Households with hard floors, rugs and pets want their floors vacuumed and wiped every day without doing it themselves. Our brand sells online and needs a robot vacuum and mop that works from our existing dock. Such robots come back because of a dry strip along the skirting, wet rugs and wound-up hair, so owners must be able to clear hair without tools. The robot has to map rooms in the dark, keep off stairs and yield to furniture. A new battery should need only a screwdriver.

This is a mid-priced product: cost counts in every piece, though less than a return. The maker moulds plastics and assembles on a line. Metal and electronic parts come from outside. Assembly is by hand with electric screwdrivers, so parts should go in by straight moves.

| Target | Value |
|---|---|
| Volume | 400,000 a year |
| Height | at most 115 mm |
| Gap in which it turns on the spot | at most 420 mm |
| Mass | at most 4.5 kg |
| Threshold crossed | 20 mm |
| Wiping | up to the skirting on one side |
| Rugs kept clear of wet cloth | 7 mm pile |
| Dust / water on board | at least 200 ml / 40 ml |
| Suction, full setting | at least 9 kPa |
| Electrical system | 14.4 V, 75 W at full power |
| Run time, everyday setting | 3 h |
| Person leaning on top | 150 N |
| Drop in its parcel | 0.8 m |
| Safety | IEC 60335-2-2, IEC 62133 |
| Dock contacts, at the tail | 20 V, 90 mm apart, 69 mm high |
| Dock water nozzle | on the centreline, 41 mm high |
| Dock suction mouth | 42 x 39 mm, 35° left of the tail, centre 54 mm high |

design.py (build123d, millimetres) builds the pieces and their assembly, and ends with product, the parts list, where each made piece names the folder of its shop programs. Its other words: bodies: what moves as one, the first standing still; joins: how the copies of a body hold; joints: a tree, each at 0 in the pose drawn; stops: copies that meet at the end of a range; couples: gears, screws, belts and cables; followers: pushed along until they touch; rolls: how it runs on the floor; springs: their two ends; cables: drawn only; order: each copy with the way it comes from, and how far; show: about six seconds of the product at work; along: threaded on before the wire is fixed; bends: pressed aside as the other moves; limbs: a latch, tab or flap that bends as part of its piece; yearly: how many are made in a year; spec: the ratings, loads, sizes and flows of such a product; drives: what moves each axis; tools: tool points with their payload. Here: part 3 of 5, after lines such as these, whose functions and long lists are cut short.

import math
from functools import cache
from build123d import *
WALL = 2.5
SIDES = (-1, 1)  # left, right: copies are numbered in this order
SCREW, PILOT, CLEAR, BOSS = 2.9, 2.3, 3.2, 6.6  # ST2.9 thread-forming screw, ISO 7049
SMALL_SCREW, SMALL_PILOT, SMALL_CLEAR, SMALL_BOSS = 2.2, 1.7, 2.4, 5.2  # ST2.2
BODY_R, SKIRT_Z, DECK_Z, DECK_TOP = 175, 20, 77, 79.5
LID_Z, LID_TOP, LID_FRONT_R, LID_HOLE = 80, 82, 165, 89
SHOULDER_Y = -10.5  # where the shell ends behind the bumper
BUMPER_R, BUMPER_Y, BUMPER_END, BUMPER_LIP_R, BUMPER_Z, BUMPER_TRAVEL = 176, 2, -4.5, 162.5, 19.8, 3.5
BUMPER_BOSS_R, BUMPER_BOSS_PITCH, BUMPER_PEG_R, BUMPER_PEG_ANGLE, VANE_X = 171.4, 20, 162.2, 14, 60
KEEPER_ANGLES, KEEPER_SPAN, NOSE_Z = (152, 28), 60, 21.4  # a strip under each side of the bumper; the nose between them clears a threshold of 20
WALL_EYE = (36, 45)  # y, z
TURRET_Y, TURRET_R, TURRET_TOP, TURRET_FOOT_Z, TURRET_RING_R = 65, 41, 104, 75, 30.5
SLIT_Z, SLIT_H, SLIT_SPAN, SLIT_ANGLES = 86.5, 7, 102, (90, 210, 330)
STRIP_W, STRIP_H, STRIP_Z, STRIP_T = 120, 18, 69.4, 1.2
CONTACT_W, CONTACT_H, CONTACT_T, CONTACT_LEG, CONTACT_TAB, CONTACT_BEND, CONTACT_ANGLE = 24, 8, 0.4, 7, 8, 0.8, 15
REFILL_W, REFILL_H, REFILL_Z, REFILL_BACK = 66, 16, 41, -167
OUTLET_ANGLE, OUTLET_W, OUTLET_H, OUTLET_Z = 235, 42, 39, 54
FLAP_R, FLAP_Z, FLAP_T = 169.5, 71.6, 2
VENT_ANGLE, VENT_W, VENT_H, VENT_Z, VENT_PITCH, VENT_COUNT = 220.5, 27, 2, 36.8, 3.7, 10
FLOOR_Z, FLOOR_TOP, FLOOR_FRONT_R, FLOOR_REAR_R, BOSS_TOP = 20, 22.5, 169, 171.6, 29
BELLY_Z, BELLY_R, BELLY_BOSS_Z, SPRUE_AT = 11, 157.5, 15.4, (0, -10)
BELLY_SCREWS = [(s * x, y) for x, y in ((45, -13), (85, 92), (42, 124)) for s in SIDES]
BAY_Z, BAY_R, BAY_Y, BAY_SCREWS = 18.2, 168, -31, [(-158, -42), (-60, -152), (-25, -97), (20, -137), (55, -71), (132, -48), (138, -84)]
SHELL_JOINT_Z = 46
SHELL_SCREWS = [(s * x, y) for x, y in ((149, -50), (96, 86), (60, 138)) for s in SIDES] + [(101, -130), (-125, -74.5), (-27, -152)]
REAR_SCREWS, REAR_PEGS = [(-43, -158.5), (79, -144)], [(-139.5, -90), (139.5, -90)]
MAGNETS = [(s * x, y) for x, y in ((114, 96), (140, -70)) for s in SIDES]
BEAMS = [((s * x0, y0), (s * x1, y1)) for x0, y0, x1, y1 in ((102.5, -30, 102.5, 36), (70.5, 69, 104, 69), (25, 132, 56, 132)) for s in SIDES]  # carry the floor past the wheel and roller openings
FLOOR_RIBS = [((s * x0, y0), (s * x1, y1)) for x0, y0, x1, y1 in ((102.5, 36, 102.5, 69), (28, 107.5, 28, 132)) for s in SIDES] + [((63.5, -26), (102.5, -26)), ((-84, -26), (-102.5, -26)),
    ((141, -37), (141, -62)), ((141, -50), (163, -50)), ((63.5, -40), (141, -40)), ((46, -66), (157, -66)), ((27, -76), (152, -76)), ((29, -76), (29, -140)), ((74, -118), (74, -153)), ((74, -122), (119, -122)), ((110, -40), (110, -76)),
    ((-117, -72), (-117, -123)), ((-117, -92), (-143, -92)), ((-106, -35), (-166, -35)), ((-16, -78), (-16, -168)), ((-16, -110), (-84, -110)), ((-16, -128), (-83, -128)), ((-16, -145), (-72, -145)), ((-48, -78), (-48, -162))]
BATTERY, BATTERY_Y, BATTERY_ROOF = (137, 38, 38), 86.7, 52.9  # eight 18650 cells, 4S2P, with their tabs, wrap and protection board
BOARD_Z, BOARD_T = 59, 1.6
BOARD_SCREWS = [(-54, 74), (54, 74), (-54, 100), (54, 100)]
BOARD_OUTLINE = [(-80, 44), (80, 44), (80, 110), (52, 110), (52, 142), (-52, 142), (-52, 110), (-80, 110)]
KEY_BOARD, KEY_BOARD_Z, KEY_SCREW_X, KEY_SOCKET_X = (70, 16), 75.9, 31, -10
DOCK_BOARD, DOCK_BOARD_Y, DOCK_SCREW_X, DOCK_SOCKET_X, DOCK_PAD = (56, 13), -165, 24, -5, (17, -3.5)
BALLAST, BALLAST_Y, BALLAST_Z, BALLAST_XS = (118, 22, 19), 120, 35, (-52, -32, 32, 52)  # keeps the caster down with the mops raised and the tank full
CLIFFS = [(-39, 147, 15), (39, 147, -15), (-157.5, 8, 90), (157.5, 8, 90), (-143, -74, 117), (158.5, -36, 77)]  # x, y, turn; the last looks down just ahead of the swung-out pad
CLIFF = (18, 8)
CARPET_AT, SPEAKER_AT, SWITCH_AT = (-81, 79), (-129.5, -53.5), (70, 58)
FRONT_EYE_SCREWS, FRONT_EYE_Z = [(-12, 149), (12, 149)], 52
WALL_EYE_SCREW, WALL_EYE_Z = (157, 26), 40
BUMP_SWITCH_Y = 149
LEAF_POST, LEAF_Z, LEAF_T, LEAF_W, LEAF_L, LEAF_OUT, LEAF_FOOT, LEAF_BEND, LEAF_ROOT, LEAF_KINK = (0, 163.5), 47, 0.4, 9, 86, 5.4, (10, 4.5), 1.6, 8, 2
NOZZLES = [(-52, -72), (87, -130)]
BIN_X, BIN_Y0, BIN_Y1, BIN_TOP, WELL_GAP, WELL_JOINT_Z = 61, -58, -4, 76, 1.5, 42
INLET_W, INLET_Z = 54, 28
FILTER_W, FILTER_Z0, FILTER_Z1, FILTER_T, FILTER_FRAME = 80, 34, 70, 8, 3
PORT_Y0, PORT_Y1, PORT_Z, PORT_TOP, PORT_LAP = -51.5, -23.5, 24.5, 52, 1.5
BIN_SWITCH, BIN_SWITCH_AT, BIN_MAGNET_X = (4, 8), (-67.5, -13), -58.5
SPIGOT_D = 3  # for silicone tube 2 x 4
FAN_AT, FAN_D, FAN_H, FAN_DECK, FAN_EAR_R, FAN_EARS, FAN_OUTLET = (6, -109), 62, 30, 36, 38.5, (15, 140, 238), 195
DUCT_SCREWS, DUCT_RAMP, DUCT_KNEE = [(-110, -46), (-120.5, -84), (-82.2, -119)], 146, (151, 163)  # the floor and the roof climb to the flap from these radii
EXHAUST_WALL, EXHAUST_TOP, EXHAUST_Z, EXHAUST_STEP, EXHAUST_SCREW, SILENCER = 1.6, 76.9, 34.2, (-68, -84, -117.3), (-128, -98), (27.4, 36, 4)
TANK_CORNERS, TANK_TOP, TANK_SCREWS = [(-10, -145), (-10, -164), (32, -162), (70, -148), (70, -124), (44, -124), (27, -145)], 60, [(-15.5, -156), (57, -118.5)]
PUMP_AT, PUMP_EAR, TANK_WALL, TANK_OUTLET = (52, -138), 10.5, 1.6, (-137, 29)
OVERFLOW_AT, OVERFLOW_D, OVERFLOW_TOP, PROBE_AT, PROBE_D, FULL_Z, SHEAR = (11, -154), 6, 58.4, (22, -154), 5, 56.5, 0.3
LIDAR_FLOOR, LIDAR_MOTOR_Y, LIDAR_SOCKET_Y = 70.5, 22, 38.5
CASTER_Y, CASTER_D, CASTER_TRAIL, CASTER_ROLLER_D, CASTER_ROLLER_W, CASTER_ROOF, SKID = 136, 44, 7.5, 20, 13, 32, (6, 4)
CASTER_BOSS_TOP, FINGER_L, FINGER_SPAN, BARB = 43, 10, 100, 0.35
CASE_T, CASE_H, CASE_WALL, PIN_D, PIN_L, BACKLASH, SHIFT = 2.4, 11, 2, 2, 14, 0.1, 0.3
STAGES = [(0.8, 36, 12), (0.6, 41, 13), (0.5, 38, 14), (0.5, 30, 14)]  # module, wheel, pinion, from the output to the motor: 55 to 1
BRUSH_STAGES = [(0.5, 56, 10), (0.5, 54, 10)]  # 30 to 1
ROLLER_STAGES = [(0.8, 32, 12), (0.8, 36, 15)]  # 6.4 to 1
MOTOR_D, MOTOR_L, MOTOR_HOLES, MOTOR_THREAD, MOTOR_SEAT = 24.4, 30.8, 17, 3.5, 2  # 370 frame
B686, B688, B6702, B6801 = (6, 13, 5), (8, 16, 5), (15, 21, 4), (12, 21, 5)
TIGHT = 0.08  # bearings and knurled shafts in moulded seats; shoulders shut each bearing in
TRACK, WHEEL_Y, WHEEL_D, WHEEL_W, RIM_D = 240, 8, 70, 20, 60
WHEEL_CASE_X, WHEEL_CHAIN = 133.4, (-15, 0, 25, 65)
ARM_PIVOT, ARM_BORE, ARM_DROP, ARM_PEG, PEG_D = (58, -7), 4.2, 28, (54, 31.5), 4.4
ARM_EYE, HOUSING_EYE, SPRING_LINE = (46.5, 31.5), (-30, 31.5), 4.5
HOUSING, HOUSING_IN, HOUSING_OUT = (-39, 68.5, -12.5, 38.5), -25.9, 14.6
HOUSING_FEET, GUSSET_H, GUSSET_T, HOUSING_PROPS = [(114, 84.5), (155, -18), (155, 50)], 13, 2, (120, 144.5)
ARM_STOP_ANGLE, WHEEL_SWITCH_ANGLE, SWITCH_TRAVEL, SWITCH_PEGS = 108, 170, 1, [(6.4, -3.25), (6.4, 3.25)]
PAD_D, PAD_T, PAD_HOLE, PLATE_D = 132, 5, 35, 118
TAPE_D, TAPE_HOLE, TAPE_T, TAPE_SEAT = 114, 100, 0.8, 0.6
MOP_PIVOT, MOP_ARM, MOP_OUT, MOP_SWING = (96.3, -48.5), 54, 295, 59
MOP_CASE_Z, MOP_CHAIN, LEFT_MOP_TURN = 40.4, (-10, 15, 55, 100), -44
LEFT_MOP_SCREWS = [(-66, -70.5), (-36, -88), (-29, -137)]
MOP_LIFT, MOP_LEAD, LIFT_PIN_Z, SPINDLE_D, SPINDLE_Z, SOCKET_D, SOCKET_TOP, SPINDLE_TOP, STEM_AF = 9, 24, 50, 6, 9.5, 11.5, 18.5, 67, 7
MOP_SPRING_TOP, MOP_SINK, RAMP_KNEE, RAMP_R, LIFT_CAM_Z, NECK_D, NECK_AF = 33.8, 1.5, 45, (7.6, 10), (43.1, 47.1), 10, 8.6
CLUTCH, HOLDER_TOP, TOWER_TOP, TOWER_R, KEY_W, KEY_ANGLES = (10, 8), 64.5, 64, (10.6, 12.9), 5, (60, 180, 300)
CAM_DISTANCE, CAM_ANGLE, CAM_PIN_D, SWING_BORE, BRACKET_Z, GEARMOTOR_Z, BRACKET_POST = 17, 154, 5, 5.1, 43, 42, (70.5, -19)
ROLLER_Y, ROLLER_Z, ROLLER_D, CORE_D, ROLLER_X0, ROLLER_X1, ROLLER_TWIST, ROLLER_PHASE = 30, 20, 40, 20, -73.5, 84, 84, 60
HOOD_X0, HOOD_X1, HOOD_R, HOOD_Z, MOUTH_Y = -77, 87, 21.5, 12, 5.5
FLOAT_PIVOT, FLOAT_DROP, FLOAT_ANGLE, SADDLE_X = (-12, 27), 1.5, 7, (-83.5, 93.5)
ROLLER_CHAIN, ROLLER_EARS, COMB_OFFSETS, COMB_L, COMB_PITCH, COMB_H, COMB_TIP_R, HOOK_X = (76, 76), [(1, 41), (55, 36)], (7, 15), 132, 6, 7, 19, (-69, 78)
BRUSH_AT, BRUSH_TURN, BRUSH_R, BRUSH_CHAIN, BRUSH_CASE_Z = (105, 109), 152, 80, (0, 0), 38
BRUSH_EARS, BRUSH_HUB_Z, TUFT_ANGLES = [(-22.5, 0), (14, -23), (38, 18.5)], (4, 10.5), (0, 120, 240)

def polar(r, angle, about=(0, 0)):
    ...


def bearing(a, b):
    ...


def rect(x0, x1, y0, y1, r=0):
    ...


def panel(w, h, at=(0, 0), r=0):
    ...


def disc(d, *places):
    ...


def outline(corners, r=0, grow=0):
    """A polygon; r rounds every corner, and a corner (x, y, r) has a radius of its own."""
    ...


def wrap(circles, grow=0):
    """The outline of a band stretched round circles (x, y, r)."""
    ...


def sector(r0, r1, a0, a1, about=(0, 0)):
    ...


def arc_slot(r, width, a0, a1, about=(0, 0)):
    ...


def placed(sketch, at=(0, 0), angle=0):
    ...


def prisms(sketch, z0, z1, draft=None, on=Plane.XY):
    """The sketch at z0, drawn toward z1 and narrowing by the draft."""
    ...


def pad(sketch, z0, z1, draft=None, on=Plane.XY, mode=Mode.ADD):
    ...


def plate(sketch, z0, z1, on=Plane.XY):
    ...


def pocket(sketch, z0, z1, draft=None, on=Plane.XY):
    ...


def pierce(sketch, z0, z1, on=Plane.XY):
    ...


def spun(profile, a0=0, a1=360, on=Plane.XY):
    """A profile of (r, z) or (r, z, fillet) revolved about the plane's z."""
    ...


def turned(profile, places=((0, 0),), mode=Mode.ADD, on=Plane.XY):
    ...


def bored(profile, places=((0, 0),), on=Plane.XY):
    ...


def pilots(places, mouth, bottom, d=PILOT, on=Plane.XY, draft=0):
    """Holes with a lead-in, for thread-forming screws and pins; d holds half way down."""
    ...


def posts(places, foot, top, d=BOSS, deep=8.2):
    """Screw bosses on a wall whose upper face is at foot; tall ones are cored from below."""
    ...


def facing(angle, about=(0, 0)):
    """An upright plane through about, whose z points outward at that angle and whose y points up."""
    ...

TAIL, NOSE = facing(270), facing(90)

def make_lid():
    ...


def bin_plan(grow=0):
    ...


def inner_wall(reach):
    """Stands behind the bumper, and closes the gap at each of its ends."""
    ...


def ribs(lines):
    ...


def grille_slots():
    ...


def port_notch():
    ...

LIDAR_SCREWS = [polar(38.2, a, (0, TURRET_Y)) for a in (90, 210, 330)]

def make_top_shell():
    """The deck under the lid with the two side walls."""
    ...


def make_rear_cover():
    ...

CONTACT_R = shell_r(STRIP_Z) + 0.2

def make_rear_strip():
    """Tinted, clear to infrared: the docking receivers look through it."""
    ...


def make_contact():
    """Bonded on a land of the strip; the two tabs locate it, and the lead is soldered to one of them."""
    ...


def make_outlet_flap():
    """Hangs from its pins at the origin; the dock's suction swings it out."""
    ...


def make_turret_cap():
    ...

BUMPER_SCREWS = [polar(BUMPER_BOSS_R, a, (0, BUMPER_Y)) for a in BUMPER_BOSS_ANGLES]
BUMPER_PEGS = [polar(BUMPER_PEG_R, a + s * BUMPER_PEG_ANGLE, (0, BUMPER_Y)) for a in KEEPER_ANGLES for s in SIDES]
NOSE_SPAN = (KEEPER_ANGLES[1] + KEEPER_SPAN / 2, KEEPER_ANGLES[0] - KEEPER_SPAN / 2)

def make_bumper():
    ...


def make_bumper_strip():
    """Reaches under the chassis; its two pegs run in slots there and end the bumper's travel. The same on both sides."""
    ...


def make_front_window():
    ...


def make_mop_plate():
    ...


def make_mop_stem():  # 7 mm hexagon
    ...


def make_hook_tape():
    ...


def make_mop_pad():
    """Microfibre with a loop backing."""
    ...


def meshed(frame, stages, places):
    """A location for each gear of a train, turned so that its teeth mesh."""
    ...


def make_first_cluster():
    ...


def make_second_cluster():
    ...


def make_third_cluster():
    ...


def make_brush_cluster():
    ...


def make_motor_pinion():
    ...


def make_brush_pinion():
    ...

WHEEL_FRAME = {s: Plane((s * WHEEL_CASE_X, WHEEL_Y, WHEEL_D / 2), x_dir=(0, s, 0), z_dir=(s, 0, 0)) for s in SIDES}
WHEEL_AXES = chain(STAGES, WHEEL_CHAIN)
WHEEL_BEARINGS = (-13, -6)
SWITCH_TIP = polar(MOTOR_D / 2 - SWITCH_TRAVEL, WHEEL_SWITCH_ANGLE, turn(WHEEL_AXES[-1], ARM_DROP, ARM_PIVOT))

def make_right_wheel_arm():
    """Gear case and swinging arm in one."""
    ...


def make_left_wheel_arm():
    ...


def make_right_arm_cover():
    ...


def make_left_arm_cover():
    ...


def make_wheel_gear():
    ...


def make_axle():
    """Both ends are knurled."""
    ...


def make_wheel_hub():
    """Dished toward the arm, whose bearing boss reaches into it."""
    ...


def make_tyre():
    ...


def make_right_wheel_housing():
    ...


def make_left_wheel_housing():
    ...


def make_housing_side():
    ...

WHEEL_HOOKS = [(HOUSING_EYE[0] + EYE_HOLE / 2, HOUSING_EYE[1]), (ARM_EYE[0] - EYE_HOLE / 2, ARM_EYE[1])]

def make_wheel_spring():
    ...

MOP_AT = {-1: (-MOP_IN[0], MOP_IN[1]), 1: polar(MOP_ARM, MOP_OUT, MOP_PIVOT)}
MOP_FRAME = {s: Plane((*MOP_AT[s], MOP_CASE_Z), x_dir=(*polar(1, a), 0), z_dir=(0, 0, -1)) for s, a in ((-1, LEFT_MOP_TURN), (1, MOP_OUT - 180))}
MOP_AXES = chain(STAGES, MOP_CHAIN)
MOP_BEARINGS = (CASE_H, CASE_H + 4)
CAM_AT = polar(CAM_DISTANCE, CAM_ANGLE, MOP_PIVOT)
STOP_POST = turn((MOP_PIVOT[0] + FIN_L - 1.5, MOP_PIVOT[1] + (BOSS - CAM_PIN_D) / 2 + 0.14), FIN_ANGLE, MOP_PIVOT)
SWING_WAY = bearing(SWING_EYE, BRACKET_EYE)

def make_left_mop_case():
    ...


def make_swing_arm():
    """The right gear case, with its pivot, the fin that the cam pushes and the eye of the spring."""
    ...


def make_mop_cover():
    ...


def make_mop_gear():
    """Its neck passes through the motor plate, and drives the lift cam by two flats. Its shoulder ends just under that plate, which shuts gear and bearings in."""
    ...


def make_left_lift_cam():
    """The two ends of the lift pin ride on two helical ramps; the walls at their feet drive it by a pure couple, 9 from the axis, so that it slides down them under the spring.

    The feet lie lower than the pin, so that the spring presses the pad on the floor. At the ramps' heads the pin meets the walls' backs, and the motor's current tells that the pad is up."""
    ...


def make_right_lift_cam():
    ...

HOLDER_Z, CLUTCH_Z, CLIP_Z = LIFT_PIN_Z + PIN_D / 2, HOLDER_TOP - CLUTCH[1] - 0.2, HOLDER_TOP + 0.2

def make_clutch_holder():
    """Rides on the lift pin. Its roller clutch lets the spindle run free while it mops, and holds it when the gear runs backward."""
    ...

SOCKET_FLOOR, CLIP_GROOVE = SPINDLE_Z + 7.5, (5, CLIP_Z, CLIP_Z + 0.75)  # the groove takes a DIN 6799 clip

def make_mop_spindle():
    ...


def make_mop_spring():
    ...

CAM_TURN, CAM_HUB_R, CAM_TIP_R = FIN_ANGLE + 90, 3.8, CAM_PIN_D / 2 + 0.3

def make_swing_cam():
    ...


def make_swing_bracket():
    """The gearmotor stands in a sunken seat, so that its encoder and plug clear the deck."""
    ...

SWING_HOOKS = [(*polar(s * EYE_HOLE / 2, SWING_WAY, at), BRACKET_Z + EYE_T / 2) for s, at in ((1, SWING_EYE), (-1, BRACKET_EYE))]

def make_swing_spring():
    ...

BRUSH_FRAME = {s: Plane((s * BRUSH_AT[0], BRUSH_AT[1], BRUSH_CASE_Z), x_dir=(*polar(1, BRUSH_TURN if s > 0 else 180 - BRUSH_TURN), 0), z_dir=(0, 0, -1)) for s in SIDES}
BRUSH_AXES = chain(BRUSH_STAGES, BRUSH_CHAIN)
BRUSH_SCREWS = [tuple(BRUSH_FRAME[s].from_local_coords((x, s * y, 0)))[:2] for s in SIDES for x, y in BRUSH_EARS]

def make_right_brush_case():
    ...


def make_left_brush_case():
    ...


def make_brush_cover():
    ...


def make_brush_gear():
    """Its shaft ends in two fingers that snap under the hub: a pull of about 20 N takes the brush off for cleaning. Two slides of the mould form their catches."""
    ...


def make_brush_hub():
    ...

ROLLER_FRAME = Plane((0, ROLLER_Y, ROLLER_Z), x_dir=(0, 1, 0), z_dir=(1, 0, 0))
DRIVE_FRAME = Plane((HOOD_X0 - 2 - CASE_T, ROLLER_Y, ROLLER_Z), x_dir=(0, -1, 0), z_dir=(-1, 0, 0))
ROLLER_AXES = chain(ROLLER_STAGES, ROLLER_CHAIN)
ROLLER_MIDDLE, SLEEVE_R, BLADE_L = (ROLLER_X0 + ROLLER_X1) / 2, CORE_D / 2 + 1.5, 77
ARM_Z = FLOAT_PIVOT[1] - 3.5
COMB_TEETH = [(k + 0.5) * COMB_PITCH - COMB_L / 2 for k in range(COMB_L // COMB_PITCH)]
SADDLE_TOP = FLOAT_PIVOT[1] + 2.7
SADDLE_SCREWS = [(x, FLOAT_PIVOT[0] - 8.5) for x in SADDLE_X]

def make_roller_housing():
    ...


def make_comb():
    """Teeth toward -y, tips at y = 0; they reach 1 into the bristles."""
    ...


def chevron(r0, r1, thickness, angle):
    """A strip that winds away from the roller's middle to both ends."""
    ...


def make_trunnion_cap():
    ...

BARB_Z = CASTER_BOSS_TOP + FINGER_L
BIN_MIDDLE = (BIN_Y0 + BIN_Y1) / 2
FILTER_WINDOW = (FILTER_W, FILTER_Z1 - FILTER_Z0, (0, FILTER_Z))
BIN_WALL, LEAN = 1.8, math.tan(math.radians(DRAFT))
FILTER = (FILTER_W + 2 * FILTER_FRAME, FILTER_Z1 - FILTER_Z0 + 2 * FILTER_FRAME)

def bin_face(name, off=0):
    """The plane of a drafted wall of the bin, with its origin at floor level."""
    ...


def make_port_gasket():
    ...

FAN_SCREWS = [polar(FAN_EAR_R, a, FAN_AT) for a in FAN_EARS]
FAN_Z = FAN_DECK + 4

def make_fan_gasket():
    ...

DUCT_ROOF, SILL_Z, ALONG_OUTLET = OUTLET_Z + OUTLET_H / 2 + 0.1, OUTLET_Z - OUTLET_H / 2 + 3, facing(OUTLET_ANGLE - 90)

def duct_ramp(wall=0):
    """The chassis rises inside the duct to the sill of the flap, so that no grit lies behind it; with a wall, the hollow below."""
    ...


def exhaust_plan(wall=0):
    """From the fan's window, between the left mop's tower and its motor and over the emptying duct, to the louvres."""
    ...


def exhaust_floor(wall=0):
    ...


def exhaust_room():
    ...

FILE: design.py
def make_exhaust_duct():
    """Open above, where the deck is its roof."""
    with BuildPart() as duct:
        plan = (exhaust_plan() & disc(2 * (BODY_R - WALL - 0.15))) - disc(FAN_D + 5.8, FAN_AT)
        add(prisms(plan, EXHAUST_TOP, EXHAUST_Z - 1)[0] & exhaust_floor())
        add(exhaust_room(), mode=Mode.SUBTRACT)
        pierce(disc(CLEAR, EXHAUST_SCREW), EXHAUST_Z, EXHAUST_Z + EXHAUST_WALL)
        pierce(placed(rect(20, FAN_D / 2 + 2.8, -12.9, 12.9), FAN_AT, FAN_OUTLET), FAN_Z + 2, FAN_Z + 5)  # the floor meets the fan's spout
    return duct.part


def make_silencer():
    """Open-cell foam, bonded behind the louvres."""
    with BuildPart() as foam:
        plate(panel(*SILENCER[:2], r=1.5), 0, SILENCER[2])
    return foam.part


TANK_BACK, TANK_SIDE = -TANK_CORNERS[1][1], TANK_CORNERS[3][0]
PUMP_SCREWS = [(PUMP_AT[0] + 3, PUMP_AT[1] + s * PUMP_EAR) for s in SIDES]
PUMP_Z = TANK_TOP + TANK_WALL


def tank_plan(grow=0):
    return outline([(*c, 4 + (grow if k < 6 else -grow)) for k, c in enumerate(TANK_CORNERS)], grow=grow)


def refill_hole(reach):
    return prisms(disc(7, (0, REFILL_Z)), TANK_BACK - 4, TANK_BACK + reach, 0, TAIL)[0]


def make_water_tank():
    with BuildPart() as tank:
        pad(tank_plan(), TANK_TOP, FLOOR_TOP + 0.3)
        for at, toward in zip(TANK_SCREWS, (0, 270)):
            plate(wrap([(*at, 3.8), (*polar(8, toward, at), 4.2)]) - disc(CLEAR, at), TANK_TOP - WALL, TANK_TOP)
        pocket(tank_plan(-TANK_WALL), TANK_TOP, FLOOR_TOP + 0.3 + TANK_WALL)
        pierce(tank_plan(SHEAR - TANK_WALL), TANK_TOP - 1, TANK_TOP)  # centres the lid before it is welded
        # the standpipe vents the tank, and leads what the dock overfills out under the robot
        pad(disc(7.8, OVERFLOW_AT), FLOOR_TOP + 0.3 + TANK_WALL, OVERFLOW_TOP)
        pad(disc(OVERFLOW_D, OVERFLOW_AT), FLOOR_TOP + 0.3, BAY_Z)
        pocket(disc(4.4, OVERFLOW_AT), OVERFLOW_TOP, BAY_Z)
        pad(disc(SPIGOT_D + 0.3, TANK_OUTLET), TANK_SIDE - 1, TANK_SIDE + 6, 1, Plane.YZ)
        pierce(disc(1.6, TANK_OUTLET), TANK_SIDE - 3, TANK_SIDE + 6, Plane.YZ)
        add(refill_hole(1), mode=Mode.SUBTRACT)
    return tank.part


def make_tank_lid():
    with BuildPart() as lid:
        plate(tank_plan(), TANK_TOP, PUMP_Z)
        plate(tank_plan(SHEAR - TANK_WALL) - tank_plan(-TANK_WALL - 1.1), TANK_TOP - 2.2, TANK_TOP)  # ultrasonic shear joint: 0.3 a side melts, over a depth of 1.2
        pad(disc(SMALL_BOSS, *PUMP_SCREWS), PUMP_Z, PUMP_Z + 5.6)
        pilots(PUMP_SCREWS, PUMP_Z + 5.6, PUMP_Z - 0.4, SMALL_PILOT)
        pierce(disc(PROBE_D, PROBE_AT), TANK_TOP, PUMP_Z)
    return lid.part


# ---------------------------------------------------------------- chassis

BALLAST_SCREWS = [(x, BALLAST_Y) for x in BALLAST_XS]
WHEEL_SCREWS = [(s * x, y) for s in SIDES for x, y in HOUSING_FEET]
BUMP_SWITCH = (11, 6)
BATTERY_LEAD_Y, BATTERY_LEAD_Z = 80, 24


def battery_plan(grow=0):
    return panel(BATTERY[0] + 1.4 + 2 * grow, BATTERY[1] + 1.2 + 2 * grow, (0, BATTERY_Y), 1 + grow)


def battery_notch():
    """Open below, so that the battery's plug is pulled with only the bottom cover off."""
    return panel(21, 14, (BATTERY[0] / 2 + 7, BATTERY_LEAD_Y), 2)


def roller_opening(grow=0):
    return rect(HOOD_X0 - 19.5 - grow, HOOD_X1 + 5 + grow, ROLLER_Y - 29.5 - grow, ROLLER_Y + 34.5 + grow, 2 + grow)


def speaker_slots():
    return Sketch() + [panel(2.2, h, (SPEAKER_AT[0] + 4.2 * k, SPEAKER_AT[1]), 1) for k, h in zip(range(-2, 3), (14, 20, 22, 20, 14))]

def make_chassis():
    z = FLOOR_TOP
    with BuildPart() as chassis:
        plate(disc(2 * FLOOR_FRONT_R) + (disc(2 * FLOOR_REAR_R) - rect(-200, 200, SHOULDER_Y - 2, 200)), FLOOR_Z, z)
        add(spun([(FLOOR_FRONT_R - 2.4, FLOOR_Z), (FLOOR_FRONT_R, FLOOR_Z), (FLOOR_FRONT_R, FLOOR_Z + 1.2)], *NOSE_SPAN), mode=Mode.SUBTRACT)
        pad(Sketch() + [sector(FLOOR_REAR_R - 2.4, FLOOR_REAR_R - 0.2, *span) for span in ((187, 225), (245, 353))], z, z + 4)
        pad(Sketch() + [sector(FLOOR_FRONT_R - 2.6, FLOOR_FRONT_R - 0.2, *span) for span in ((70, 87), (93, 110))], z, z + 12)
        pad(inner_wall(39), z, SHELL_JOINT_Z)
        # battery and caster wells, open below
        pad(battery_plan(WALL), z, BATTERY_ROOF + WALL)
        pad(disc(CASTER_D + 3 + 2 * WALL, (0, CASTER_Y)), z, CASTER_ROOF + WALL)
        pad(disc(9, (0, CASTER_Y)), CASTER_ROOF + WALL, CASTER_BOSS_TOP)
        # lower half of the bin well with its three ports
        pad(bin_plan(WELL_GAP + 1.9), z, WELL_JOINT_Z)
        pocket(bin_plan(WELL_GAP - 0.4), WELL_JOINT_Z, z)
        pad(Sketch() + [panel(2.4, 1.6, (BIN_X + 0.9, BIN_MIDDLE + 15 * s)) for s in SIDES], z, WELL_JOINT_Z - 2)
        pocket(grille_slots(), WELL_JOINT_Z, FILTER_Z0)
        pocket(rect(-INLET_W / 2, INLET_W / 2, BIN_Y1, BIN_Y1 + 5), WELL_JOINT_Z, INLET_Z)
        pocket(port_notch(), WELL_JOINT_Z, PORT_Z)
        pad(placed(rect(FLAP_R - 3, FLAP_R - FLAP_T / 2 + 0.14, -OUTLET_W / 2, OUTLET_W / 2), angle=OUTLET_ANGLE), z, SILL_Z)  # sill of the outlet flap
        add(duct_ramp())
        add(duct_ramp(WALL), mode=Mode.SUBTRACT)
        # saddles and rests of the roller housing, pivot of the right mop
        y = FLOAT_PIVOT[0]
        pad(Sketch() + [rect(x - 2, x + 2, y - 6.5, y + 5.2) for x in SADDLE_X], z, SADDLE_TOP)
        posts(SADDLE_SCREWS, z, SADDLE_TOP)
        for x in SADDLE_X:
            pierce(disc(5.2, FLOAT_PIVOT) + outline([(y - 2.6, FLOAT_PIVOT[1]), (y + 2.6, FLOAT_PIVOT[1]), (y + 2.7, SADDLE_TOP), (y - 2.7, SADDLE_TOP)]), x - 3, x + 3, Plane.YZ)
        plate(Sketch() + [panel(3, 2, (x, -2)) for x in (HOOD_X0 - 1, HOOD_X1 + 1)], z, ARM_Z - (-1 - y) * math.tan(math.radians(FLOAT_DROP)))
        pad(disc(9, MOP_PIVOT), z, MOP_CASE_Z - CASE_H)
        pilots([MOP_PIVOT], MOP_CASE_Z - CASE_H, FLOOR_Z + 1.2, 5 - TIGHT)
        plate(ribs(FLOOR_RIBS) + disc(SMALL_BOSS, *BAY_SCREWS), z, z + 2.3)
        pilots(BAY_SCREWS, FLOOR_Z, z + 2.3, SMALL_PILOT)
        pad(ribs(BEAMS), z, z + 12)
        # screw posts
        posts(WHEEL_SCREWS + REAR_SCREWS + DUCT_SCREWS, z, BOSS_TOP)
        posts(BALLAST_SCREWS, z, BALLAST_Z)
        posts(FAN_SCREWS, z, FAN_DECK, deep=10)
        posts(BRUSH_SCREWS, z, BRUSH_CASE_Z)
        posts(LEFT_MOP_SCREWS, z, MOP_CASE_Z)
        posts([WALL_EYE_SCREW], z, WALL_EYE_Z)
        posts(SHELL_SCREWS, z, SHELL_JOINT_Z)
        posts([LEAF_POST], z, LEAF_Z)
        posts([BRACKET_POST, STOP_POST], z, BRACKET_Z)
        posts([EXHAUST_SCREW], z, EXHAUST_Z)
        posts(TANK_SCREWS, z, TANK_TOP - WALL)
        posts(FRONT_EYE_SCREWS, CASTER_ROOF + WALL, FRONT_EYE_Z)
        pad(disc(BOSS, *BOARD_SCREWS), BATTERY_ROOF + WALL, BOARD_Z)
        pilots(BOARD_SCREWS, BOARD_Z, BATTERY_ROOF + 1.1, SMALL_PILOT)  # blind: the cells lie below
        pad(disc(BOSS, *BELLY_SCREWS), FLOOR_Z, BELLY_BOSS_Z)
        pilots(BELLY_SCREWS, BELLY_BOSS_Z, z)
        pad(disc(7, SPRUE_AT), FLOOR_Z, BELLY_BOSS_Z)  # the sprue lands here
        pocket(battery_plan(), FLOOR_Z, BATTERY_ROOF)
        pocket(disc(CASTER_D + 3, (0, CASTER_Y)), FLOOR_Z, CASTER_ROOF)
        pilots([(0, CASTER_Y)], CASTER_ROOF, CASTER_BOSS_TOP, 4.2)
        finger = [(2.1, CASTER_BOSS_TOP), (3.5, CASTER_BOSS_TOP), (3.2, BARB_Z + 1), (2.1, BARB_Z + 1), (2.1, BARB_Z + 0.65), (2 - BARB, BARB_Z + 0.2), (2 - BARB, BARB_Z - 0.2), (2.1, BARB_Z - 1.3)]
        add([spun(finger, a - FINGER_SPAN / 2, a + FINGER_SPAN / 2, Plane((0, CASTER_Y, 0))) for a in (0, 180)])
        pocket(battery_notch(), FLOOR_Z, BATTERY_LEAD_Z + 7)
        # sockets of the sensors, water nozzles
        sockets = [placed(panel(CLIFF[0] + 3, CLIFF[1] + 3, r=1.5) - panel(*CLIFF), (x, y), a) for x, y, a in CLIFFS]
        sockets += [panel(BUMP_SWITCH[0] + 3, BUMP_SWITCH[1] + 3, (s * VANE_X, BUMP_SWITCH_Y), 1.5) - panel(*BUMP_SWITCH, (s * VANE_X, BUMP_SWITCH_Y)) for s in SIDES]
        sockets += [panel(BIN_SWITCH[0] + 3, BIN_SWITCH[1] + 3, BIN_SWITCH_AT, 0.8) - panel(*BIN_SWITCH, BIN_SWITCH_AT)]
        sockets += [sector(14.1, 15.5, a - 15, a + 15, SPEAKER_AT) for a in (50, 135, 275)]
        plate(Sketch() + sockets + (disc(15, CARPET_AT) - disc(12, CARPET_AT)), z, z + 3)
        pad(disc(SPIGOT_D + 0.2, *NOZZLES), z, z + 6)
        plate(disc(SPIGOT_D, *NOZZLES), BAY_Z, FLOOR_Z)  # the water drips clear of the bay cover
        pierce(disc(1.2, *NOZZLES), BAY_Z, z + 6)
        # openings
        openings = [roller_opening(), speaker_slots(), disc(26, MOP_AT[-1]), arc_slot(MOP_ARM, 26.4, MOP_OUT - MOP_SWING, MOP_OUT, MOP_PIVOT), disc(9.4, CARPET_AT), disc(OVERFLOW_D + 0.4, OVERFLOW_AT)]
        openings += [placed(panel(CLIFF[0] - 3.6, CLIFF[1] - 2.6, r=1), (x, y), a) for x, y, a in CLIFFS]
        openings += [panel(5.2, 4 + BUMPER_TRAVEL, (x, y - BUMPER_TRAVEL / 2), 2) for x, y in BUMPER_PEGS]
        openings += [rect(x - 3, x + 3, y - BUMPER_TRAVEL - 3, 200, 2) for x, y in BUMPER_SCREWS]
        for s in SIDES:
            openings += [rect(s * (WHEEL_CASE_X + HOUSING_IN + 1), s * (WHEEL_CASE_X + HOUSING_OUT - 0.2), WHEEL_Y - 36.6, WHEEL_Y + 63.5, 2), disc(11.3, (s * BRUSH_AT[0], BRUSH_AT[1]))]
        pierce(Sketch() + openings, FLOOR_Z, z)
    return chassis.part


def belly_plan(grow=0):
    x, y = TRACK / 2 - 13.5, WHEEL_Y + 66
    return outline([(-x, -22, 6 + grow), (x, -22, 6 + grow), (x, y, 3 - grow), (170, y), (170, 170), (-170, 170), (-170, y), (-x, y, 3 - grow)], grow=grow)


def belly_bowl(wall=0):
    """Slopes up toward the bumper, so that the robot rides over thresholds."""
    return spun([(0, BELLY_Z + wall), (BELLY_R - 19 - wall / 5, BELLY_Z + wall, 10), (BELLY_R - 2.4 * wall, FLOOR_Z - 0.5), (BELLY_R - 2.4 * wall, FLOOR_Z), (0, FLOOR_Z)])


def belly_room():
    return belly_bowl(WALL) & prisms(belly_plan(-WALL), FLOOR_Z, BELLY_Z, 2)[0]


def make_bottom_cover():
    with BuildPart() as cover:
        add(belly_bowl() & prisms(belly_plan(), FLOOR_Z, BELLY_Z - 1, 2)[0])
        add(belly_room(), mode=Mode.SUBTRACT)
        pad(roller_opening(3), BELLY_Z + WALL, FLOOR_Z)
        pocket(roller_opening(1), BELLY_Z, FLOOR_Z)
        pad(disc(10, *BELLY_SCREWS), BELLY_Z + WALL, BELLY_BOSS_Z)
        pierce(disc(6.4, *BELLY_SCREWS), BELLY_Z, BELLY_BOSS_Z - 2)
        windows = [placed(panel(CLIFF[0] - 1, CLIFF[1] - 1, r=2), (x, y), a) for x, y, a in CLIFFS[:2]]
        brushes = [(s * BRUSH_AT[0], BRUSH_AT[1]) for s in SIDES]
        pierce(disc(CLEAR, *BELLY_SCREWS) + disc(10, CARPET_AT) + disc(8, *brushes) + windows + wrap([(0, CASTER_Y, CASTER_D / 2 + 1.5), (0, BELLY_R, CASTER_D / 2 - 6)]), BELLY_Z, FLOOR_Z)
    return cover.part


def make_mop_bay_cover():
    """Lies under the mop drives, and narrows the slot of the swinging one."""
    windows = [placed(panel(CLIFF[0] - 1, CLIFF[1] - 1, r=2), (x, y), a) for x, y, a in CLIFFS[4:]]
    with BuildPart() as cover:
        plate(disc(2 * BAY_R) & rect(-200, 200, -200, BAY_Y), BAY_Z, FLOOR_Z)
        chamfer(cover.faces().sort_by(Axis.Z)[0].edges(), 0.8)
        spindles = disc(17, MOP_AT[-1]) + arc_slot(MOP_ARM, 17, MOP_OUT - MOP_SWING, MOP_OUT, MOP_PIVOT)
        pierce(spindles + speaker_slots() + disc(4, *NOZZLES) + disc(OVERFLOW_D + 1, OVERFLOW_AT) + windows, BAY_Z, FLOOR_Z)
        bored([(0, BAY_Z), (2.1, BAY_Z), (SMALL_CLEAR / 2, BAY_Z + 0.9), (SMALL_CLEAR / 2, FLOOR_Z), (0, FLOOR_Z)], BAY_SCREWS)
    return cover.part


def make_battery_pad():
    with BuildPart() as foam:
        plate(panel(100, 16, r=2), 0, 2)
    return foam.part


def make_ballast():
    with BuildPart() as block:
        plate(panel(*BALLAST[:2], r=3) - disc(CLEAR + 0.2, *[(x, 0) for x in BALLAST_XS]), 0, BALLAST[2])
    return block.part


def make_bumper_spring():
    """A leaf with two arms, hung from a foot on its post at the origin."""
    r, t, half = LEAF_BEND, LEAF_T, LEAF_L / 2
    tip = polar(half - LEAF_ROOT, LEAF_KINK, (LEAF_ROOT, LEAF_OUT))
    with BuildPart() as leaf:
        face = [(-tip[0], tip[1], 0), (-LEAF_ROOT, LEAF_OUT, 10), (LEAF_ROOT, LEAF_OUT, 10), (*tip, 0)]
        plate(outline(face + [(x, y + t, k) for x, y, k in face[::-1]]), -r - LEAF_W, -r)
        plate(sector(r, r + t, 0, 90, (LEAF_OUT - r, -r)), -LEAF_FOOT[0] / 2, LEAF_FOOT[0] / 2, Plane.YZ)
        plate(outline([(-LEAF_FOOT[0] / 2, LEAF_OUT - r), (-LEAF_FOOT[0] / 2, -LEAF_FOOT[1], 2), (LEAF_FOOT[0] / 2, -LEAF_FOOT[1], 2), (LEAF_FOOT[0] / 2, LEAF_OUT - r)]) - disc(CLEAR), 0, t)
    return leaf.part


def make_main_board():
    with BuildPart() as board:
        plate(outline(BOARD_OUTLINE, 2) - disc(CLEAR, *BOARD_SCREWS), 0, BOARD_T)
    return board.part


def small_board(size, screw_x):
    with BuildPart() as board:
        plate(panel(*size, r=1.5) - disc(SMALL_CLEAR, (-screw_x, 0), (screw_x, 0)), 0, BOARD_T)
    return board.part


def make_key_board():
    return small_board(KEY_BOARD, KEY_SCREW_X)


def make_dock_board():
    return small_board(DOCK_BOARD, DOCK_SCREW_X)




@cache
def screw(d, length):
    """ISO 7049 pan head with a cross recess."""
    r, h = 0.95 * d, 0.83 * d
    with BuildPart() as part:
        turned([(0, -length), (0.1 * d, -length), (d / 2, 0.8 * d - length), (d / 2, 0), (r, 0), (r, 0.5 * h), (0.65 * r, h), (0, h)])
        pierce(panel(d, 0.25 * d) + panel(0.25 * d, d), 0.45 * h, h)
    return part.part


def make_bay_screw():
    """ISO 7050 ST2.2 x 6.5, the face of its head at z = 0."""
    r = SMALL_SCREW / 2
    with BuildPart() as part:
        turned([(0, -6.5), (0.2, -6.5), (r, -4.9), (r, -1), (1.9, -0.2), (1.9, 0), (0, 0)])
        pierce(panel(1.9, 0.5) + panel(0.5, 1.9), -0.8, 0)
    return part.part


@cache
def machine_screw(d, length, head, high):
    """ISO 7045, with a locking patch on its thread."""
    with BuildPart() as part:
        turned([(0, -length), (0.38 * d, -length), (d / 2, 0.12 * d - length), (d / 2, 0), (head / 2, 0), (head / 2, 0.45 * high), (0.3 * head, high), (0, high)])
    return part.part


@cache
def dowel(d, length):
    with BuildPart() as part:
        turned([(0, 0), (0.4 * d, 0), (d / 2, 0.1 * d), (d / 2, length - 0.1 * d), (0.4 * d, length), (0, length)])
    return part.part


@cache
def ring(outer, inner, width):
    with BuildPart() as part:
        plate(disc(outer) - disc(inner) if inner else disc(outer), 0, width)
    return part.part


def race(bearing, outer):
    bore, outside, width = bearing
    split = bore + 0.32 * (outside - bore)
    return ring(outside, split + 0.2, width) if outer else ring(split, bore, width)


def make_clip():
    """DIN 6799 size 5."""
    with BuildPart() as clip:
        plate(disc(11) - disc(CLIP_GROOVE[0]) - outline([(0, -2.06), (3, -2.06), (6, -2.4), (6, 2.4), (3, 2.06), (0, 2.06)]), 0, 0.7)
    return clip.part


def can(d, length, shaft, pitch=MOTOR_HOLES, boss=6.4, encoder=False):
    """A brushed motor's case, its face at z = 0 and its two M3 holes on y."""
    with BuildPart() as case:
        turned([(0, 1.6), (boss / 2, 1.6), (boss / 2, 0), (d / 2, 0, 0.8), (d / 2, -length, 0.8), (0, -length)])
        if encoder:
            plate(disc(d - 2) - disc(11), -length - 3.2, -length)
        else:
            plate(Sketch() + [panel(0.5, 2.4, (s * (d / 2 - 3), 0)) for s in SIDES], -length - 2, -length)
        pierce(disc(d - 7), -length + 2, -MOTOR_THREAD - 0.5)
        pierce(disc(shaft + 0.06), -length, 2)
        pierce(disc(3, (0, pitch / 2), (0, -pitch / 2)), -MOTOR_THREAD, 0)
    return case.part


def armature(d, length, shaft, out, encoder=False):
    with BuildPart() as rotor:
        plate(disc(shaft), -length - (3 if encoder else 0), out)
        plate(disc(d - 8), -length + 2.1, -MOTOR_THREAD - 0.6)
        if encoder:
            plate(disc(10), -length - 3, -length - 0.6)
    return rotor.part


def motor_threads(pitch=MOTOR_HOLES, d=3, lead=0.5):
    return [{"male": False, "d": d, "pitch": lead, "from": [0, s * pitch / 2, 0], "to": [0, s * pitch / 2, -MOTOR_THREAD]} for s in SIDES]


def make_gearmotor():
    """N20 frame; the encoder's board, magnet and socket make it 32 long."""
    with BuildPart() as case:
        plate(panel(10, 12), -9, 0)
        plate(disc(12) & panel(10, 14), -26, -9)
        plate(rect(-6, 6, -11, 6, 1), -27.2, -26)
        plate(disc(9), -32, -27.2)
        plate(rect(-5, 5, -11, -6), -31.4, -27.2)
        plate(disc(4), 0, 0.7)
        pierce(disc(3.06), -6, 1)
        pierce(disc(1.6, (0, 4.5), (0, -4.5)), -MOTOR_THREAD, 0)
    return case.part


def make_gearmotor_shaft():
    with BuildPart() as shaft:
        plate(disc(3), -5.9, 6)
        pierce(rect(-2, -1, -2, 2), 1.9, 6)
    return shaft.part


def make_fan_case():
    """Its outlet points along +x."""
    r = FAN_D / 2
    with BuildPart() as case:
        turned([(0, 0), (r, 0, 2), (r, 16, 2), (21, 16), (21, FAN_H, 1), (0, FAN_H)])
        plate(rect(20, r + 2.5, -12.6, 12.6), 1, 15)
        bored([(0, 0), (12, 0), (12, 1.5), (r - 1.5, 1.5), (r - 1.5, 14.5), (19, 14.5), (19, FAN_H - 3), (1.53, FAN_H - 3), (1.53, FAN_H - 1), (0, FAN_H - 1)])
        pierce(rect(20, r + 3, -11, 11), 2.5, 13.5)
    return case.part


def make_fan_rotor():
    with BuildPart() as rotor:
        plate(disc(50), 10, 11.5)
        plate(Sketch() + [placed(sector(15, 16, -20, 50, (9, -6)), angle=a) for a in range(0, 360, 40)] & disc(50), 3, 10)
        turned([(0, 6), (4, 10), (4, 15), (14, 15), (14, FAN_H - 3.1), (1.5, FAN_H - 3.1), (1.5, FAN_H - 1.1), (0, FAN_H - 1.1)])
    return rotor.part


LIDAR_TOP = 80


def make_lidar_base():
    """With the belt motor under its rear lobe."""
    ears, motor = [(x, y - TURRET_Y) for x, y in LIDAR_SCREWS], (0, LIDAR_MOTOR_Y + 1 - TURRET_Y)
    with BuildPart() as base:
        plate(disc(63), LIDAR_FLOOR + 0.3, LIDAR_TOP)
        plate(wrap([(0, 0, 24), (*motor, 12)]), LIDAR_FLOOR + 0.3, TURRET_FOOT_Z - 0.3)
        plate(disc(24, motor), LIDAR_FLOOR - 12, LIDAR_FLOOR + 0.3)
        plate(panel(8, 4.5, (0, LIDAR_SOCKET_Y - TURRET_Y)), LIDAR_FLOOR - 4, LIDAR_FLOOR + 0.3)  # keyed socket
        for at in ears:
            plate(wrap([(*at, 2.6), (0.75 * at[0], 0.75 * at[1], 4)]) - disc(SMALL_CLEAR, at), TURRET_FOOT_Z, TURRET_FOOT_Z + 1.5)
        pierce(disc(25.06), LIDAR_TOP - 6, LIDAR_TOP)
    return base.part


def make_lidar_head():
    with BuildPart() as head:
        turned([(0, LIDAR_TOP - 5.9), (12.5, LIDAR_TOP - 5.9), (12.5, LIDAR_TOP + 1), (34.5, LIDAR_TOP + 1), (34.5, 98, 2), (0, 98)])
        pierce(disc(7, (-5, SLIT_Z), (5, SLIT_Z)), 32, 37, NOSE)
    return head.part


def make_battery():
    length, width, high = BATTERY
    with BuildPart() as pack:
        plate(panel(width, high, (0, high / 2), 9), -length / 2, length / 2, Plane.YZ)
        plate(panel(12, 7, (BATTERY_LEAD_Y - BATTERY_Y, BATTERY_LEAD_Z - BELLY_Z - WALL), 1), length / 2, length / 2 + 4, Plane.YZ)  # keyed socket
    return pack.part


def make_cliff_sensor():
    with BuildPart() as sensor:
        plate(panel(CLIFF[0] - 0.2, CLIFF[1] - 0.2), 0, 13)
        plate(Sketch() + [panel(6, 4.6, (3.6 * s, 0), 1) for s in SIDES], -1.8, 0)
    return sensor.part


def make_carpet_sensor():
    with BuildPart() as sensor:
        turned([(0, -9), (4.5, -9), (4.5, 0), (5.9, 0), (5.9, 8), (0, 8)])
    return sensor.part


def make_bump_switch():
    with BuildPart() as switch:
        plate(panel(BUMP_SWITCH[0] - 0.2, BUMP_SWITCH[1] - 0.2), 0, 11)
        pierce(panel(3.6, 8), 4, 11)
    return switch.part


def make_bin_switch():
    with BuildPart() as switch:
        plate(panel(BIN_SWITCH[0] - 0.2, BIN_SWITCH[1] - 0.2), 0, 10)
    return switch.part


def make_level_probe():
    """Two stainless pins in a silicone plug, 0.4 tight in the lid; when the water joins them, the robot stops the dock's pump."""
    with BuildPart() as probe:
        turned([(0, TANK_TOP), (PROBE_D / 2 + 0.2, TANK_TOP), (PROBE_D / 2 + 0.2, PUMP_Z), (3.5, PUMP_Z), (3.5, PUMP_Z + 3), (0, PUMP_Z + 3)])
        plate(disc(1, (-1.6, 0), (1.6, 0)), FULL_Z, TANK_TOP)
    return probe.part


def make_wheel_switch():
    """Subminiature microswitch with two locating pegs."""
    with BuildPart() as switch:
        plate(rect(1.6, 8.1, -6.4, 6.4), -5.8, 0)
        plate(disc(2, *SWITCH_PEGS), 0, 1.8)
        pierce(rect(0, 3.2 + SWITCH_TRAVEL, -0.75, 0.75), -4.35, -1.45)
    return switch.part


def make_switch_plunger():
    """The motor's case presses it in over the last 5 degrees of the arm's drop."""
    with BuildPart() as plunger:
        plate(rect(0, 3.2, -0.7, 0.7, 0.5), -4.3, -1.5)
    return plunger.part


def make_main_switch():
    """Snaps into a cut-out of 16 x 8."""
    with BuildPart() as switch:
        plate(panel(15.8, 7.8), -7, 0)
        plate(panel(18, 10, r=1), 0, 0.4)
        plate(outline([(-8.5, -WALL), (8.5, -WALL), (7.8, -6), (-7.8, -6)]), -2, 2, Plane.XZ)
        pierce(panel(10, 4.4), -2.4, 0.4)
        plate(panel(4, 4, (2.8, 0)), -2.4, 0.4)
    return switch.part


def make_front_eye():
    """Two line lasers and their receiver."""
    with BuildPart() as eye:
        plate(rect(-35, 35, 155, 164, 2), 0, 16)
        plate(rect(-17, 17, 145, 156, 2) - disc(CLEAR, *FRONT_EYE_SCREWS), 0, 2)
        plate(disc(8, (-27, 8), (0, 8), (27, 8)), 164, 166, NOSE)
    return eye.part


def make_wall_eye():
    x, y = WALL_EYE_SCREW
    with BuildPart() as eye:
        plate(rect(x - 4, x + 7, WALL_EYE[0] - 5.5, WALL_EYE[0] + 5.5, 1), 0, 10)
        plate(rect(x - 4, x + 4, y - 4, WALL_EYE[0], 1) - disc(CLEAR, WALL_EYE_SCREW), 0, 2)
    return eye.part


def make_pump():
    """Motor and one outlet toward -x, the inlet and the other outlet toward +x."""
    ears = [(x - PUMP_AT[0], y - PUMP_AT[1]) for x, y in PUMP_SCREWS]
    with BuildPart() as pump:
        plate(disc(12, (0, 6.7)), -20, -2, Plane.YZ)
        plate(rect(-2, 12, -7, 7, 2), 0.2, 13.4)
        plate(disc(3, (-3.5, 9), (3.5, 9)), 12, 17, Plane.YZ)
        plate(rect(-2, 0.2, -11.5, 0), 1, 5)
        plate(disc(3, (-9.5, 3)), -7, -2, Plane.YZ)
        plate(wrap([(*at, 2.8) for at in ears]) - disc(SMALL_CLEAR, *ears), 5.6, 7.1)
    return pump.part


def make_refill_valve():
    """A duckbill: the dock's water opens its slit. Tank and rear cover squeeze its flange by a sixth."""
    z0, z1 = TANK_BACK - 0.8, -REFILL_BACK
    with BuildPart() as valve:
        turned([(0, z0 - 7), (1.4, z0 - 7), (3.7, z0 - 3), (3.7, z0), (6, z0), (6, z1), (3.4, z1), (3.4, z1 + 2.5), (2, z1 + 2.5), (2, z0 - 2.5), (0.5, z0 - 5.5), (0, z0 - 5.5)])
        pierce(panel(2, 0.05), z0 - 7, z0 - 5)
    return valve.part


def make_filter():
    """Pleated paper in a frame that tapers like its slot."""
    (w, h), count = FILTER, 16
    pleats = [(-w / 2 + 1 + (w - 2) * k / (2 * count), 0.8 + (FILTER_T - 2.4) * (k % 2)) for k in range(2 * count + 1)]
    with BuildPart() as part:
        plate(outline([(-s * LEAN * h / 2, s * h / 2) for s in SIDES] + [(FILTER_T - s * LEAN * h / 2, -s * h / 2) for s in SIDES]), -w / 2, w / 2, Plane.YZ)
        pierce(panel(*FILTER_WINDOW[:2]), -1, FILTER_T + 1, NOSE)
        plate(outline(pleats + [(x, y + 0.7) for x, y in pleats[::-1]]), 1 - h / 2, h / 2 - 1)
    return part.part


def make_bristle_row():
    with BuildPart() as row:
        add(chevron(SLEEVE_R - 0.1, ROLLER_D / 2, 1.5, 90))
        for x in COMB_TEETH:
            pierce(disc(ROLLER_D + 2) - disc(2 * COMB_TIP_R - 1), ROLLER_MIDDLE + x - 1.4, ROLLER_MIDDLE + x + 1.4)
    return row.part


def make_tuft():
    """Nylon bristles, from the hub's arm down to the floor, which bends them up by 6."""
    z = BRUSH_HUB_Z[0]
    with BuildPart() as tuft:
        plate(outline([(13, z), (28, z), (46, 0.1), (BRUSH_R, 0.1), (BRUSH_R, 1.3), (46, 1.6), (28, z + 1.5), (13, z + 1.5)]), -6, 6, Plane.XZ)
        pad(outline([(12, -1.52), (28, -1.52), (BRUSH_R + 1, -5.5), (BRUSH_R + 1, 5.5), (28, 1.52), (12, 1.52)]), 0, 8, 0, mode=Mode.INTERSECT)
    return tuft.part


# ---------------------------------------------------------------- assembly

UPSIDE_DOWN = Rot(180, 0, 0)
WHEEL_PLACES = {s: [(s * u, v) for u, v in WHEEL_AXES] for s in SIDES}
TRAINS = [(WHEEL_FRAME[s], WHEEL_PLACES[s]) for s in SIDES] + [(MOP_FRAME[s], MOP_AXES) for s in SIDES]
GEARS = [meshed(frame, STAGES, places) for frame, places in TRAINS]
BRUSH_GEARS = [meshed(BRUSH_FRAME[s], BRUSH_STAGES, BRUSH_AXES) for s in SIDES]
ROLLER_GEARS = meshed(DRIVE_FRAME, ROLLER_STAGES, ROLLER_AXES)
ALL_TRAINS = TRAINS + [(BRUSH_FRAME[s], BRUSH_AXES) for s in SIDES] + [(DRIVE_FRAME, ROLLER_AXES)]
MOTORS = [frame.location * Pos(*places[-1], -CASE_T) * Rot(0, 0, bearing(*places[-2:])) for frame, places in ALL_TRAINS]
SPINDLES = [Pos(*MOP_AT[s]) * Rot(0, 0, bearing((0, 0), tuple(MOP_FRAME[s].x_dir))) for s in SIDES]
BRUSH_HUBS = [Pos(s * BRUSH_AT[0], BRUSH_AT[1]) * Rot(0, 0, bearing((0, 0), tuple(BRUSH_FRAME[s].x_dir))) for s in SIDES]
ROLLER_TURNED = ROLLER_FRAME.location * Rot(0, 0, ROLLER_PHASE)
GEARMOTOR = Pos(*CAM_AT, GEARMOTOR_Z) * UPSIDE_DOWN
PORT_FLAP, INLET_FLAP = bin_face("port"), bin_face("inlet", -BIN_WALL - 0.6)
SILENCER_Z = VENT_Z + (VENT_COUNT - 1) * VENT_PITCH / 2 + 0.4


def on_wheel(s, at, z):
    return WHEEL_FRAME[s].location * Pos(s * at[0], at[1], z)


def down_into(places, z):
    return [Pos(*at, z) for at in places]


def up_into(places, z):
    return [Pos(*at, z) * UPSIDE_DOWN for at in places]


WHEEL_SWITCHES = [on_wheel(s, SWITCH_TIP, HOUSING_IN - 2) * Rot(0, 0, 90 + s * (WHEEL_SWITCH_ANGLE - 90)) for s in SIDES]

if __name__ == "__main__":
    side, wheel_gear, tyre, axle, wheel_spring, wheel_switch = make_housing_side(), make_wheel_gear(), make_tyre(), make_axle(), make_wheel_spring(), make_wheel_switch()

    first, second, third, motor_pinion = make_first_cluster(), make_second_cluster(), make_third_cluster(), make_motor_pinion()
    mop_cover, spindle, mop_spring, mop_plate, mop_pad = make_mop_cover(), make_mop_spindle(), make_mop_spring(), make_mop_plate(), make_mop_pad()
    mop_gear, holder, clip = make_mop_gear(), make_clutch_holder(), make_clip()
    brush_cover, brush_gear, brush_cluster, brush_pinion, brush_hub, tuft = make_brush_cover(), make_brush_gear(), make_brush_cluster(), make_brush_pinion(), make_brush_hub(), make_tuft()
    contact, comb, bristles, trunnion_cap, fan_gasket, port_gasket = make_contact(), make_comb(), make_bristle_row(), make_trunnion_cap(), make_fan_gasket(), make_port_gasket()
    cliff, bump_switch, plunger, keeper, hook_tape = make_cliff_sensor(), make_bump_switch(), make_switch_plunger(), make_bumper_strip(), make_hook_tape()
    wheel_can, wheel_rotor = can(MOTOR_D, MOTOR_L, 2, encoder=True), armature(MOTOR_D, MOTOR_L, 2, 7.6, True)
    mop_can, mop_rotor, brush_can, brush_rotor = can(MOTOR_D, MOTOR_L, 2), armature(MOTOR_D, MOTOR_L, 2, 7.6), can(MOTOR_D, 19, 2), armature(MOTOR_D, 19, 2, 7.6)
    large, small, sunk = screw(SCREW, 9.5), screw(SMALL_SCREW, 6.5), make_bay_screw()
    caster = Pos(0, CASTER_Y)
    assembly = Compound(children=[
        Location() * make_chassis(),  # Chassis-1
        Location() * make_top_shell(),  # Top shell-1
        Location() * make_lid(),  # Lid-1
        Location() * make_rear_cover(),  # Rear cover-1
        Location() * make_rear_strip(),  # Rear strip-1
        *[facing(270 + s * CONTACT_ANGLE).location * Pos(0, STRIP_Z, CONTACT_R) * contact for s in SIDES],  # Contact
        facing(OUTLET_ANGLE).location * Pos(0, FLAP_Z, FLAP_R) * make_outlet_flap(),  # Outlet flap-1
        Pos(0, TURRET_Y) * make_turret_cap(),  # Turret cap-1
        Location() * make_bumper(),  # Bumper-1
        *[Pos(0, BUMPER_Y) * Rot(0, 0, a) * keeper for a in KEEPER_ANGLES],  # Bumper strip
        Location() * make_front_window(),  # Front window-1
        Pos(*LEAF_POST, LEAF_Z) * make_bumper_spring(),  # Bumper spring-1
        Location() * make_bottom_cover(),  # Bottom cover-1
        Location() * make_mop_bay_cover(),  # Mop bay cover-1
        *[at * ring(6, 0, 2) for at in down_into(MAGNETS, LID_Z - 2)],  # Lid magnet
        *[at * ring(6, 0, 2) for at in down_into(MAGNETS, LID_Z - 4)],  # Deck magnet
        # drive wheels
        WHEEL_FRAME[-1].location * make_left_wheel_housing(),  # Left wheel housing-1
        WHEEL_FRAME[1].location * make_right_wheel_housing(),  # Right wheel housing-1
        *[Pos(x) * WHEEL_FRAME[1].location * side for x in (2 - 2 * (WHEEL_CASE_X + HOUSING_IN), 0)],  # Housing side
        WHEEL_FRAME[-1].location * make_left_wheel_arm(),  # Left wheel arm-1
        WHEEL_FRAME[1].location * make_right_wheel_arm(),  # Right wheel arm-1
        WHEEL_FRAME[-1].location * make_left_arm_cover(),  # Left arm cover-1
        WHEEL_FRAME[1].location * make_right_arm_cover(),  # Right arm cover-1
        *[on_wheel(s, ARM_PIVOT, HOUSING_IN - 2.2) * dowel(4, 45) for s in SIDES],  # Arm pivot
        *[on_wheel(s, WHEEL_HOOKS[0], SPRING_LINE) * Rot(0, 90 * s, 0) * wheel_spring for s in SIDES],  # Wheel spring
        *[at * wheel_switch for at in WHEEL_SWITCHES],  # Wheel switch
        *[at * plunger for at in WHEEL_SWITCHES],  # Switch plunger
        *[g[0] * wheel_gear for g in GEARS[:2]],  # Wheel gear
        *[g[0] * axle for g in GEARS[:2]],  # Axle
        *[g[0] * make_wheel_hub() for g in GEARS[:2]],  # Wheel hub
        *[g[0] * Rot(0, 0, 10) * tyre for g in GEARS[:2]],  # Tyre
        *[on_wheel(s, (0, 0), z) * race(B686, True) for s in SIDES for z in WHEEL_BEARINGS],  # Wheel bearing outer
        *[on_wheel(s, (0, 0), z) * race(B686, False) for s in SIDES for z in WHEEL_BEARINGS],  # Wheel bearing inner
        *[at * wheel_can for at in MOTORS[:2]],  # Wheel motor
        *[at * wheel_rotor for at in MOTORS[:2]],  # Wheel rotor
        # the gears that wheels and mops share
        *[g[1] * third for g in GEARS],  # Third cluster
        *[g[2] * second for g in GEARS],  # Second cluster
        *[g[3] * first for g in GEARS],  # First cluster
        *[g[4] * motor_pinion for g in GEARS],  # Motor pinion
        *[frame.location * Pos(*at, (CASE_H - PIN_L) / 2) * dowel(PIN_D, PIN_L) for frame, places in ALL_TRAINS for at in places[1:-1]],  # Gear pin
        *[at * Pos(0, s * pitch / 2, MOTOR_SEAT) * machine_screw(3, 5, 5.6, 2.4) for at, pitch in zip(MOTORS, [MOTOR_HOLES] * 6 + [16]) for s in SIDES],  # Motor screw
        # mops
        MOP_FRAME[-1].location * make_left_mop_case(),  # Left mop case-1
        MOP_FRAME[1].location * make_swing_arm(),  # Swing arm-1
        *[MOP_FRAME[s].location * mop_cover for s in SIDES],  # Mop cover
        *[g[0] * mop_gear for g in GEARS[2:]],  # Mop gear
        SPINDLES[0] * make_left_lift_cam(),  # Left lift cam-1
        SPINDLES[1] * make_right_lift_cam(),  # Right lift cam-1
        *[MOP_FRAME[s].location * Pos(0, 0, z) * race(B6702, True) for s in SIDES for z in MOP_BEARINGS],  # Mop bearing outer
        *[MOP_FRAME[s].location * Pos(0, 0, z) * race(B6702, False) for s in SIDES for z in MOP_BEARINGS],  # Mop bearing inner
        *[at * mop_can for at in MOTORS[2:4]],  # Mop motor
        *[at * mop_rotor for at in MOTORS[2:4]],  # Mop rotor
        *[at * spindle for at in SPINDLES],  # Mop spindle
        *[at * Pos(-RAMP_R[1], 0, LIFT_PIN_Z) * Rot(0, 90, 0) * dowel(PIN_D, 2 * RAMP_R[1]) for at in SPINDLES],  # Lift pin
        *[at * Pos(0, 0, SOCKET_TOP) * mop_spring for at in SPINDLES],  # Mop spring
        *[at * holder for at in SPINDLES],  # Clutch holder
        *[at * Pos(0, 0, CLUTCH_Z) * ring(CLUTCH[0], SPINDLE_D + 0.06, CLUTCH[1]) for at in SPINDLES],  # Mop clutch
        *[at * Pos(0, 0, CLIP_Z + 0.02) * clip for at in SPINDLES],  # Spindle clip
        *[at * Pos(0, 0, SOCKET_FLOOR - 2) * ring(6, 0, 2) for at in SPINDLES],  # Mop magnet
        *[at * make_mop_stem() for at in SPINDLES],  # Mop stem
        *[at * mop_plate for at in SPINDLES],  # Mop plate
        *[at * Pos(0, 0, PAD_T + TAPE_SEAT - TAPE_T) * hook_tape for at in SPINDLES],  # Hook tape
        *[at * mop_pad for at in SPINDLES],  # Mop pad
        Pos(*MOP_PIVOT, FLOOR_Z + 1.2) * dowel(5, 24),  # Swing pivot-1
        Location() * make_swing_bracket(),  # Swing bracket-1
        Pos(*CAM_AT) * Rot(0, 0, CAM_TURN) * make_swing_cam(),  # Swing cam-1
        GEARMOTOR * make_gearmotor(),  # Swing motor-1
        GEARMOTOR * Rot(0, 0, -CAM_TURN) * make_gearmotor_shaft(),  # Swing motor shaft-1
        Pos(SWING_HOOKS[0]) * Rot(0, 0, SWING_WAY) * Rot(0, 90, 0) * make_swing_spring(),  # Swing spring-1
        # side brushes
        BRUSH_FRAME[-1].location * make_left_brush_case(),  # Left brush case-1
        BRUSH_FRAME[1].location * make_right_brush_case(),  # Right brush case-1
        *[BRUSH_FRAME[s].location * brush_cover for s in SIDES],  # Brush cover
        *[g[0] * brush_gear for g in BRUSH_GEARS],  # Brush gear
        *[g[1] * brush_cluster for g in BRUSH_GEARS],  # Brush cluster
        *[g[2] * brush_pinion for g in BRUSH_GEARS],  # Brush pinion
        *[at * brush_can for at in MOTORS[4:6]],  # Brush motor
        *[at * brush_rotor for at in MOTORS[4:6]],  # Brush rotor
        *[at * Rot(0, 0, -90 * s) * brush_hub for at, s in zip(BRUSH_HUBS, SIDES)],  # Brush hub
        *[at * Rot(0, 0, a - 90 * s) * tuft for at, s in zip(BRUSH_HUBS, SIDES) for a in TUFT_ANGLES],  # Tuft
        # roller
        Location() * make_roller_housing(),  # Roller housing-1
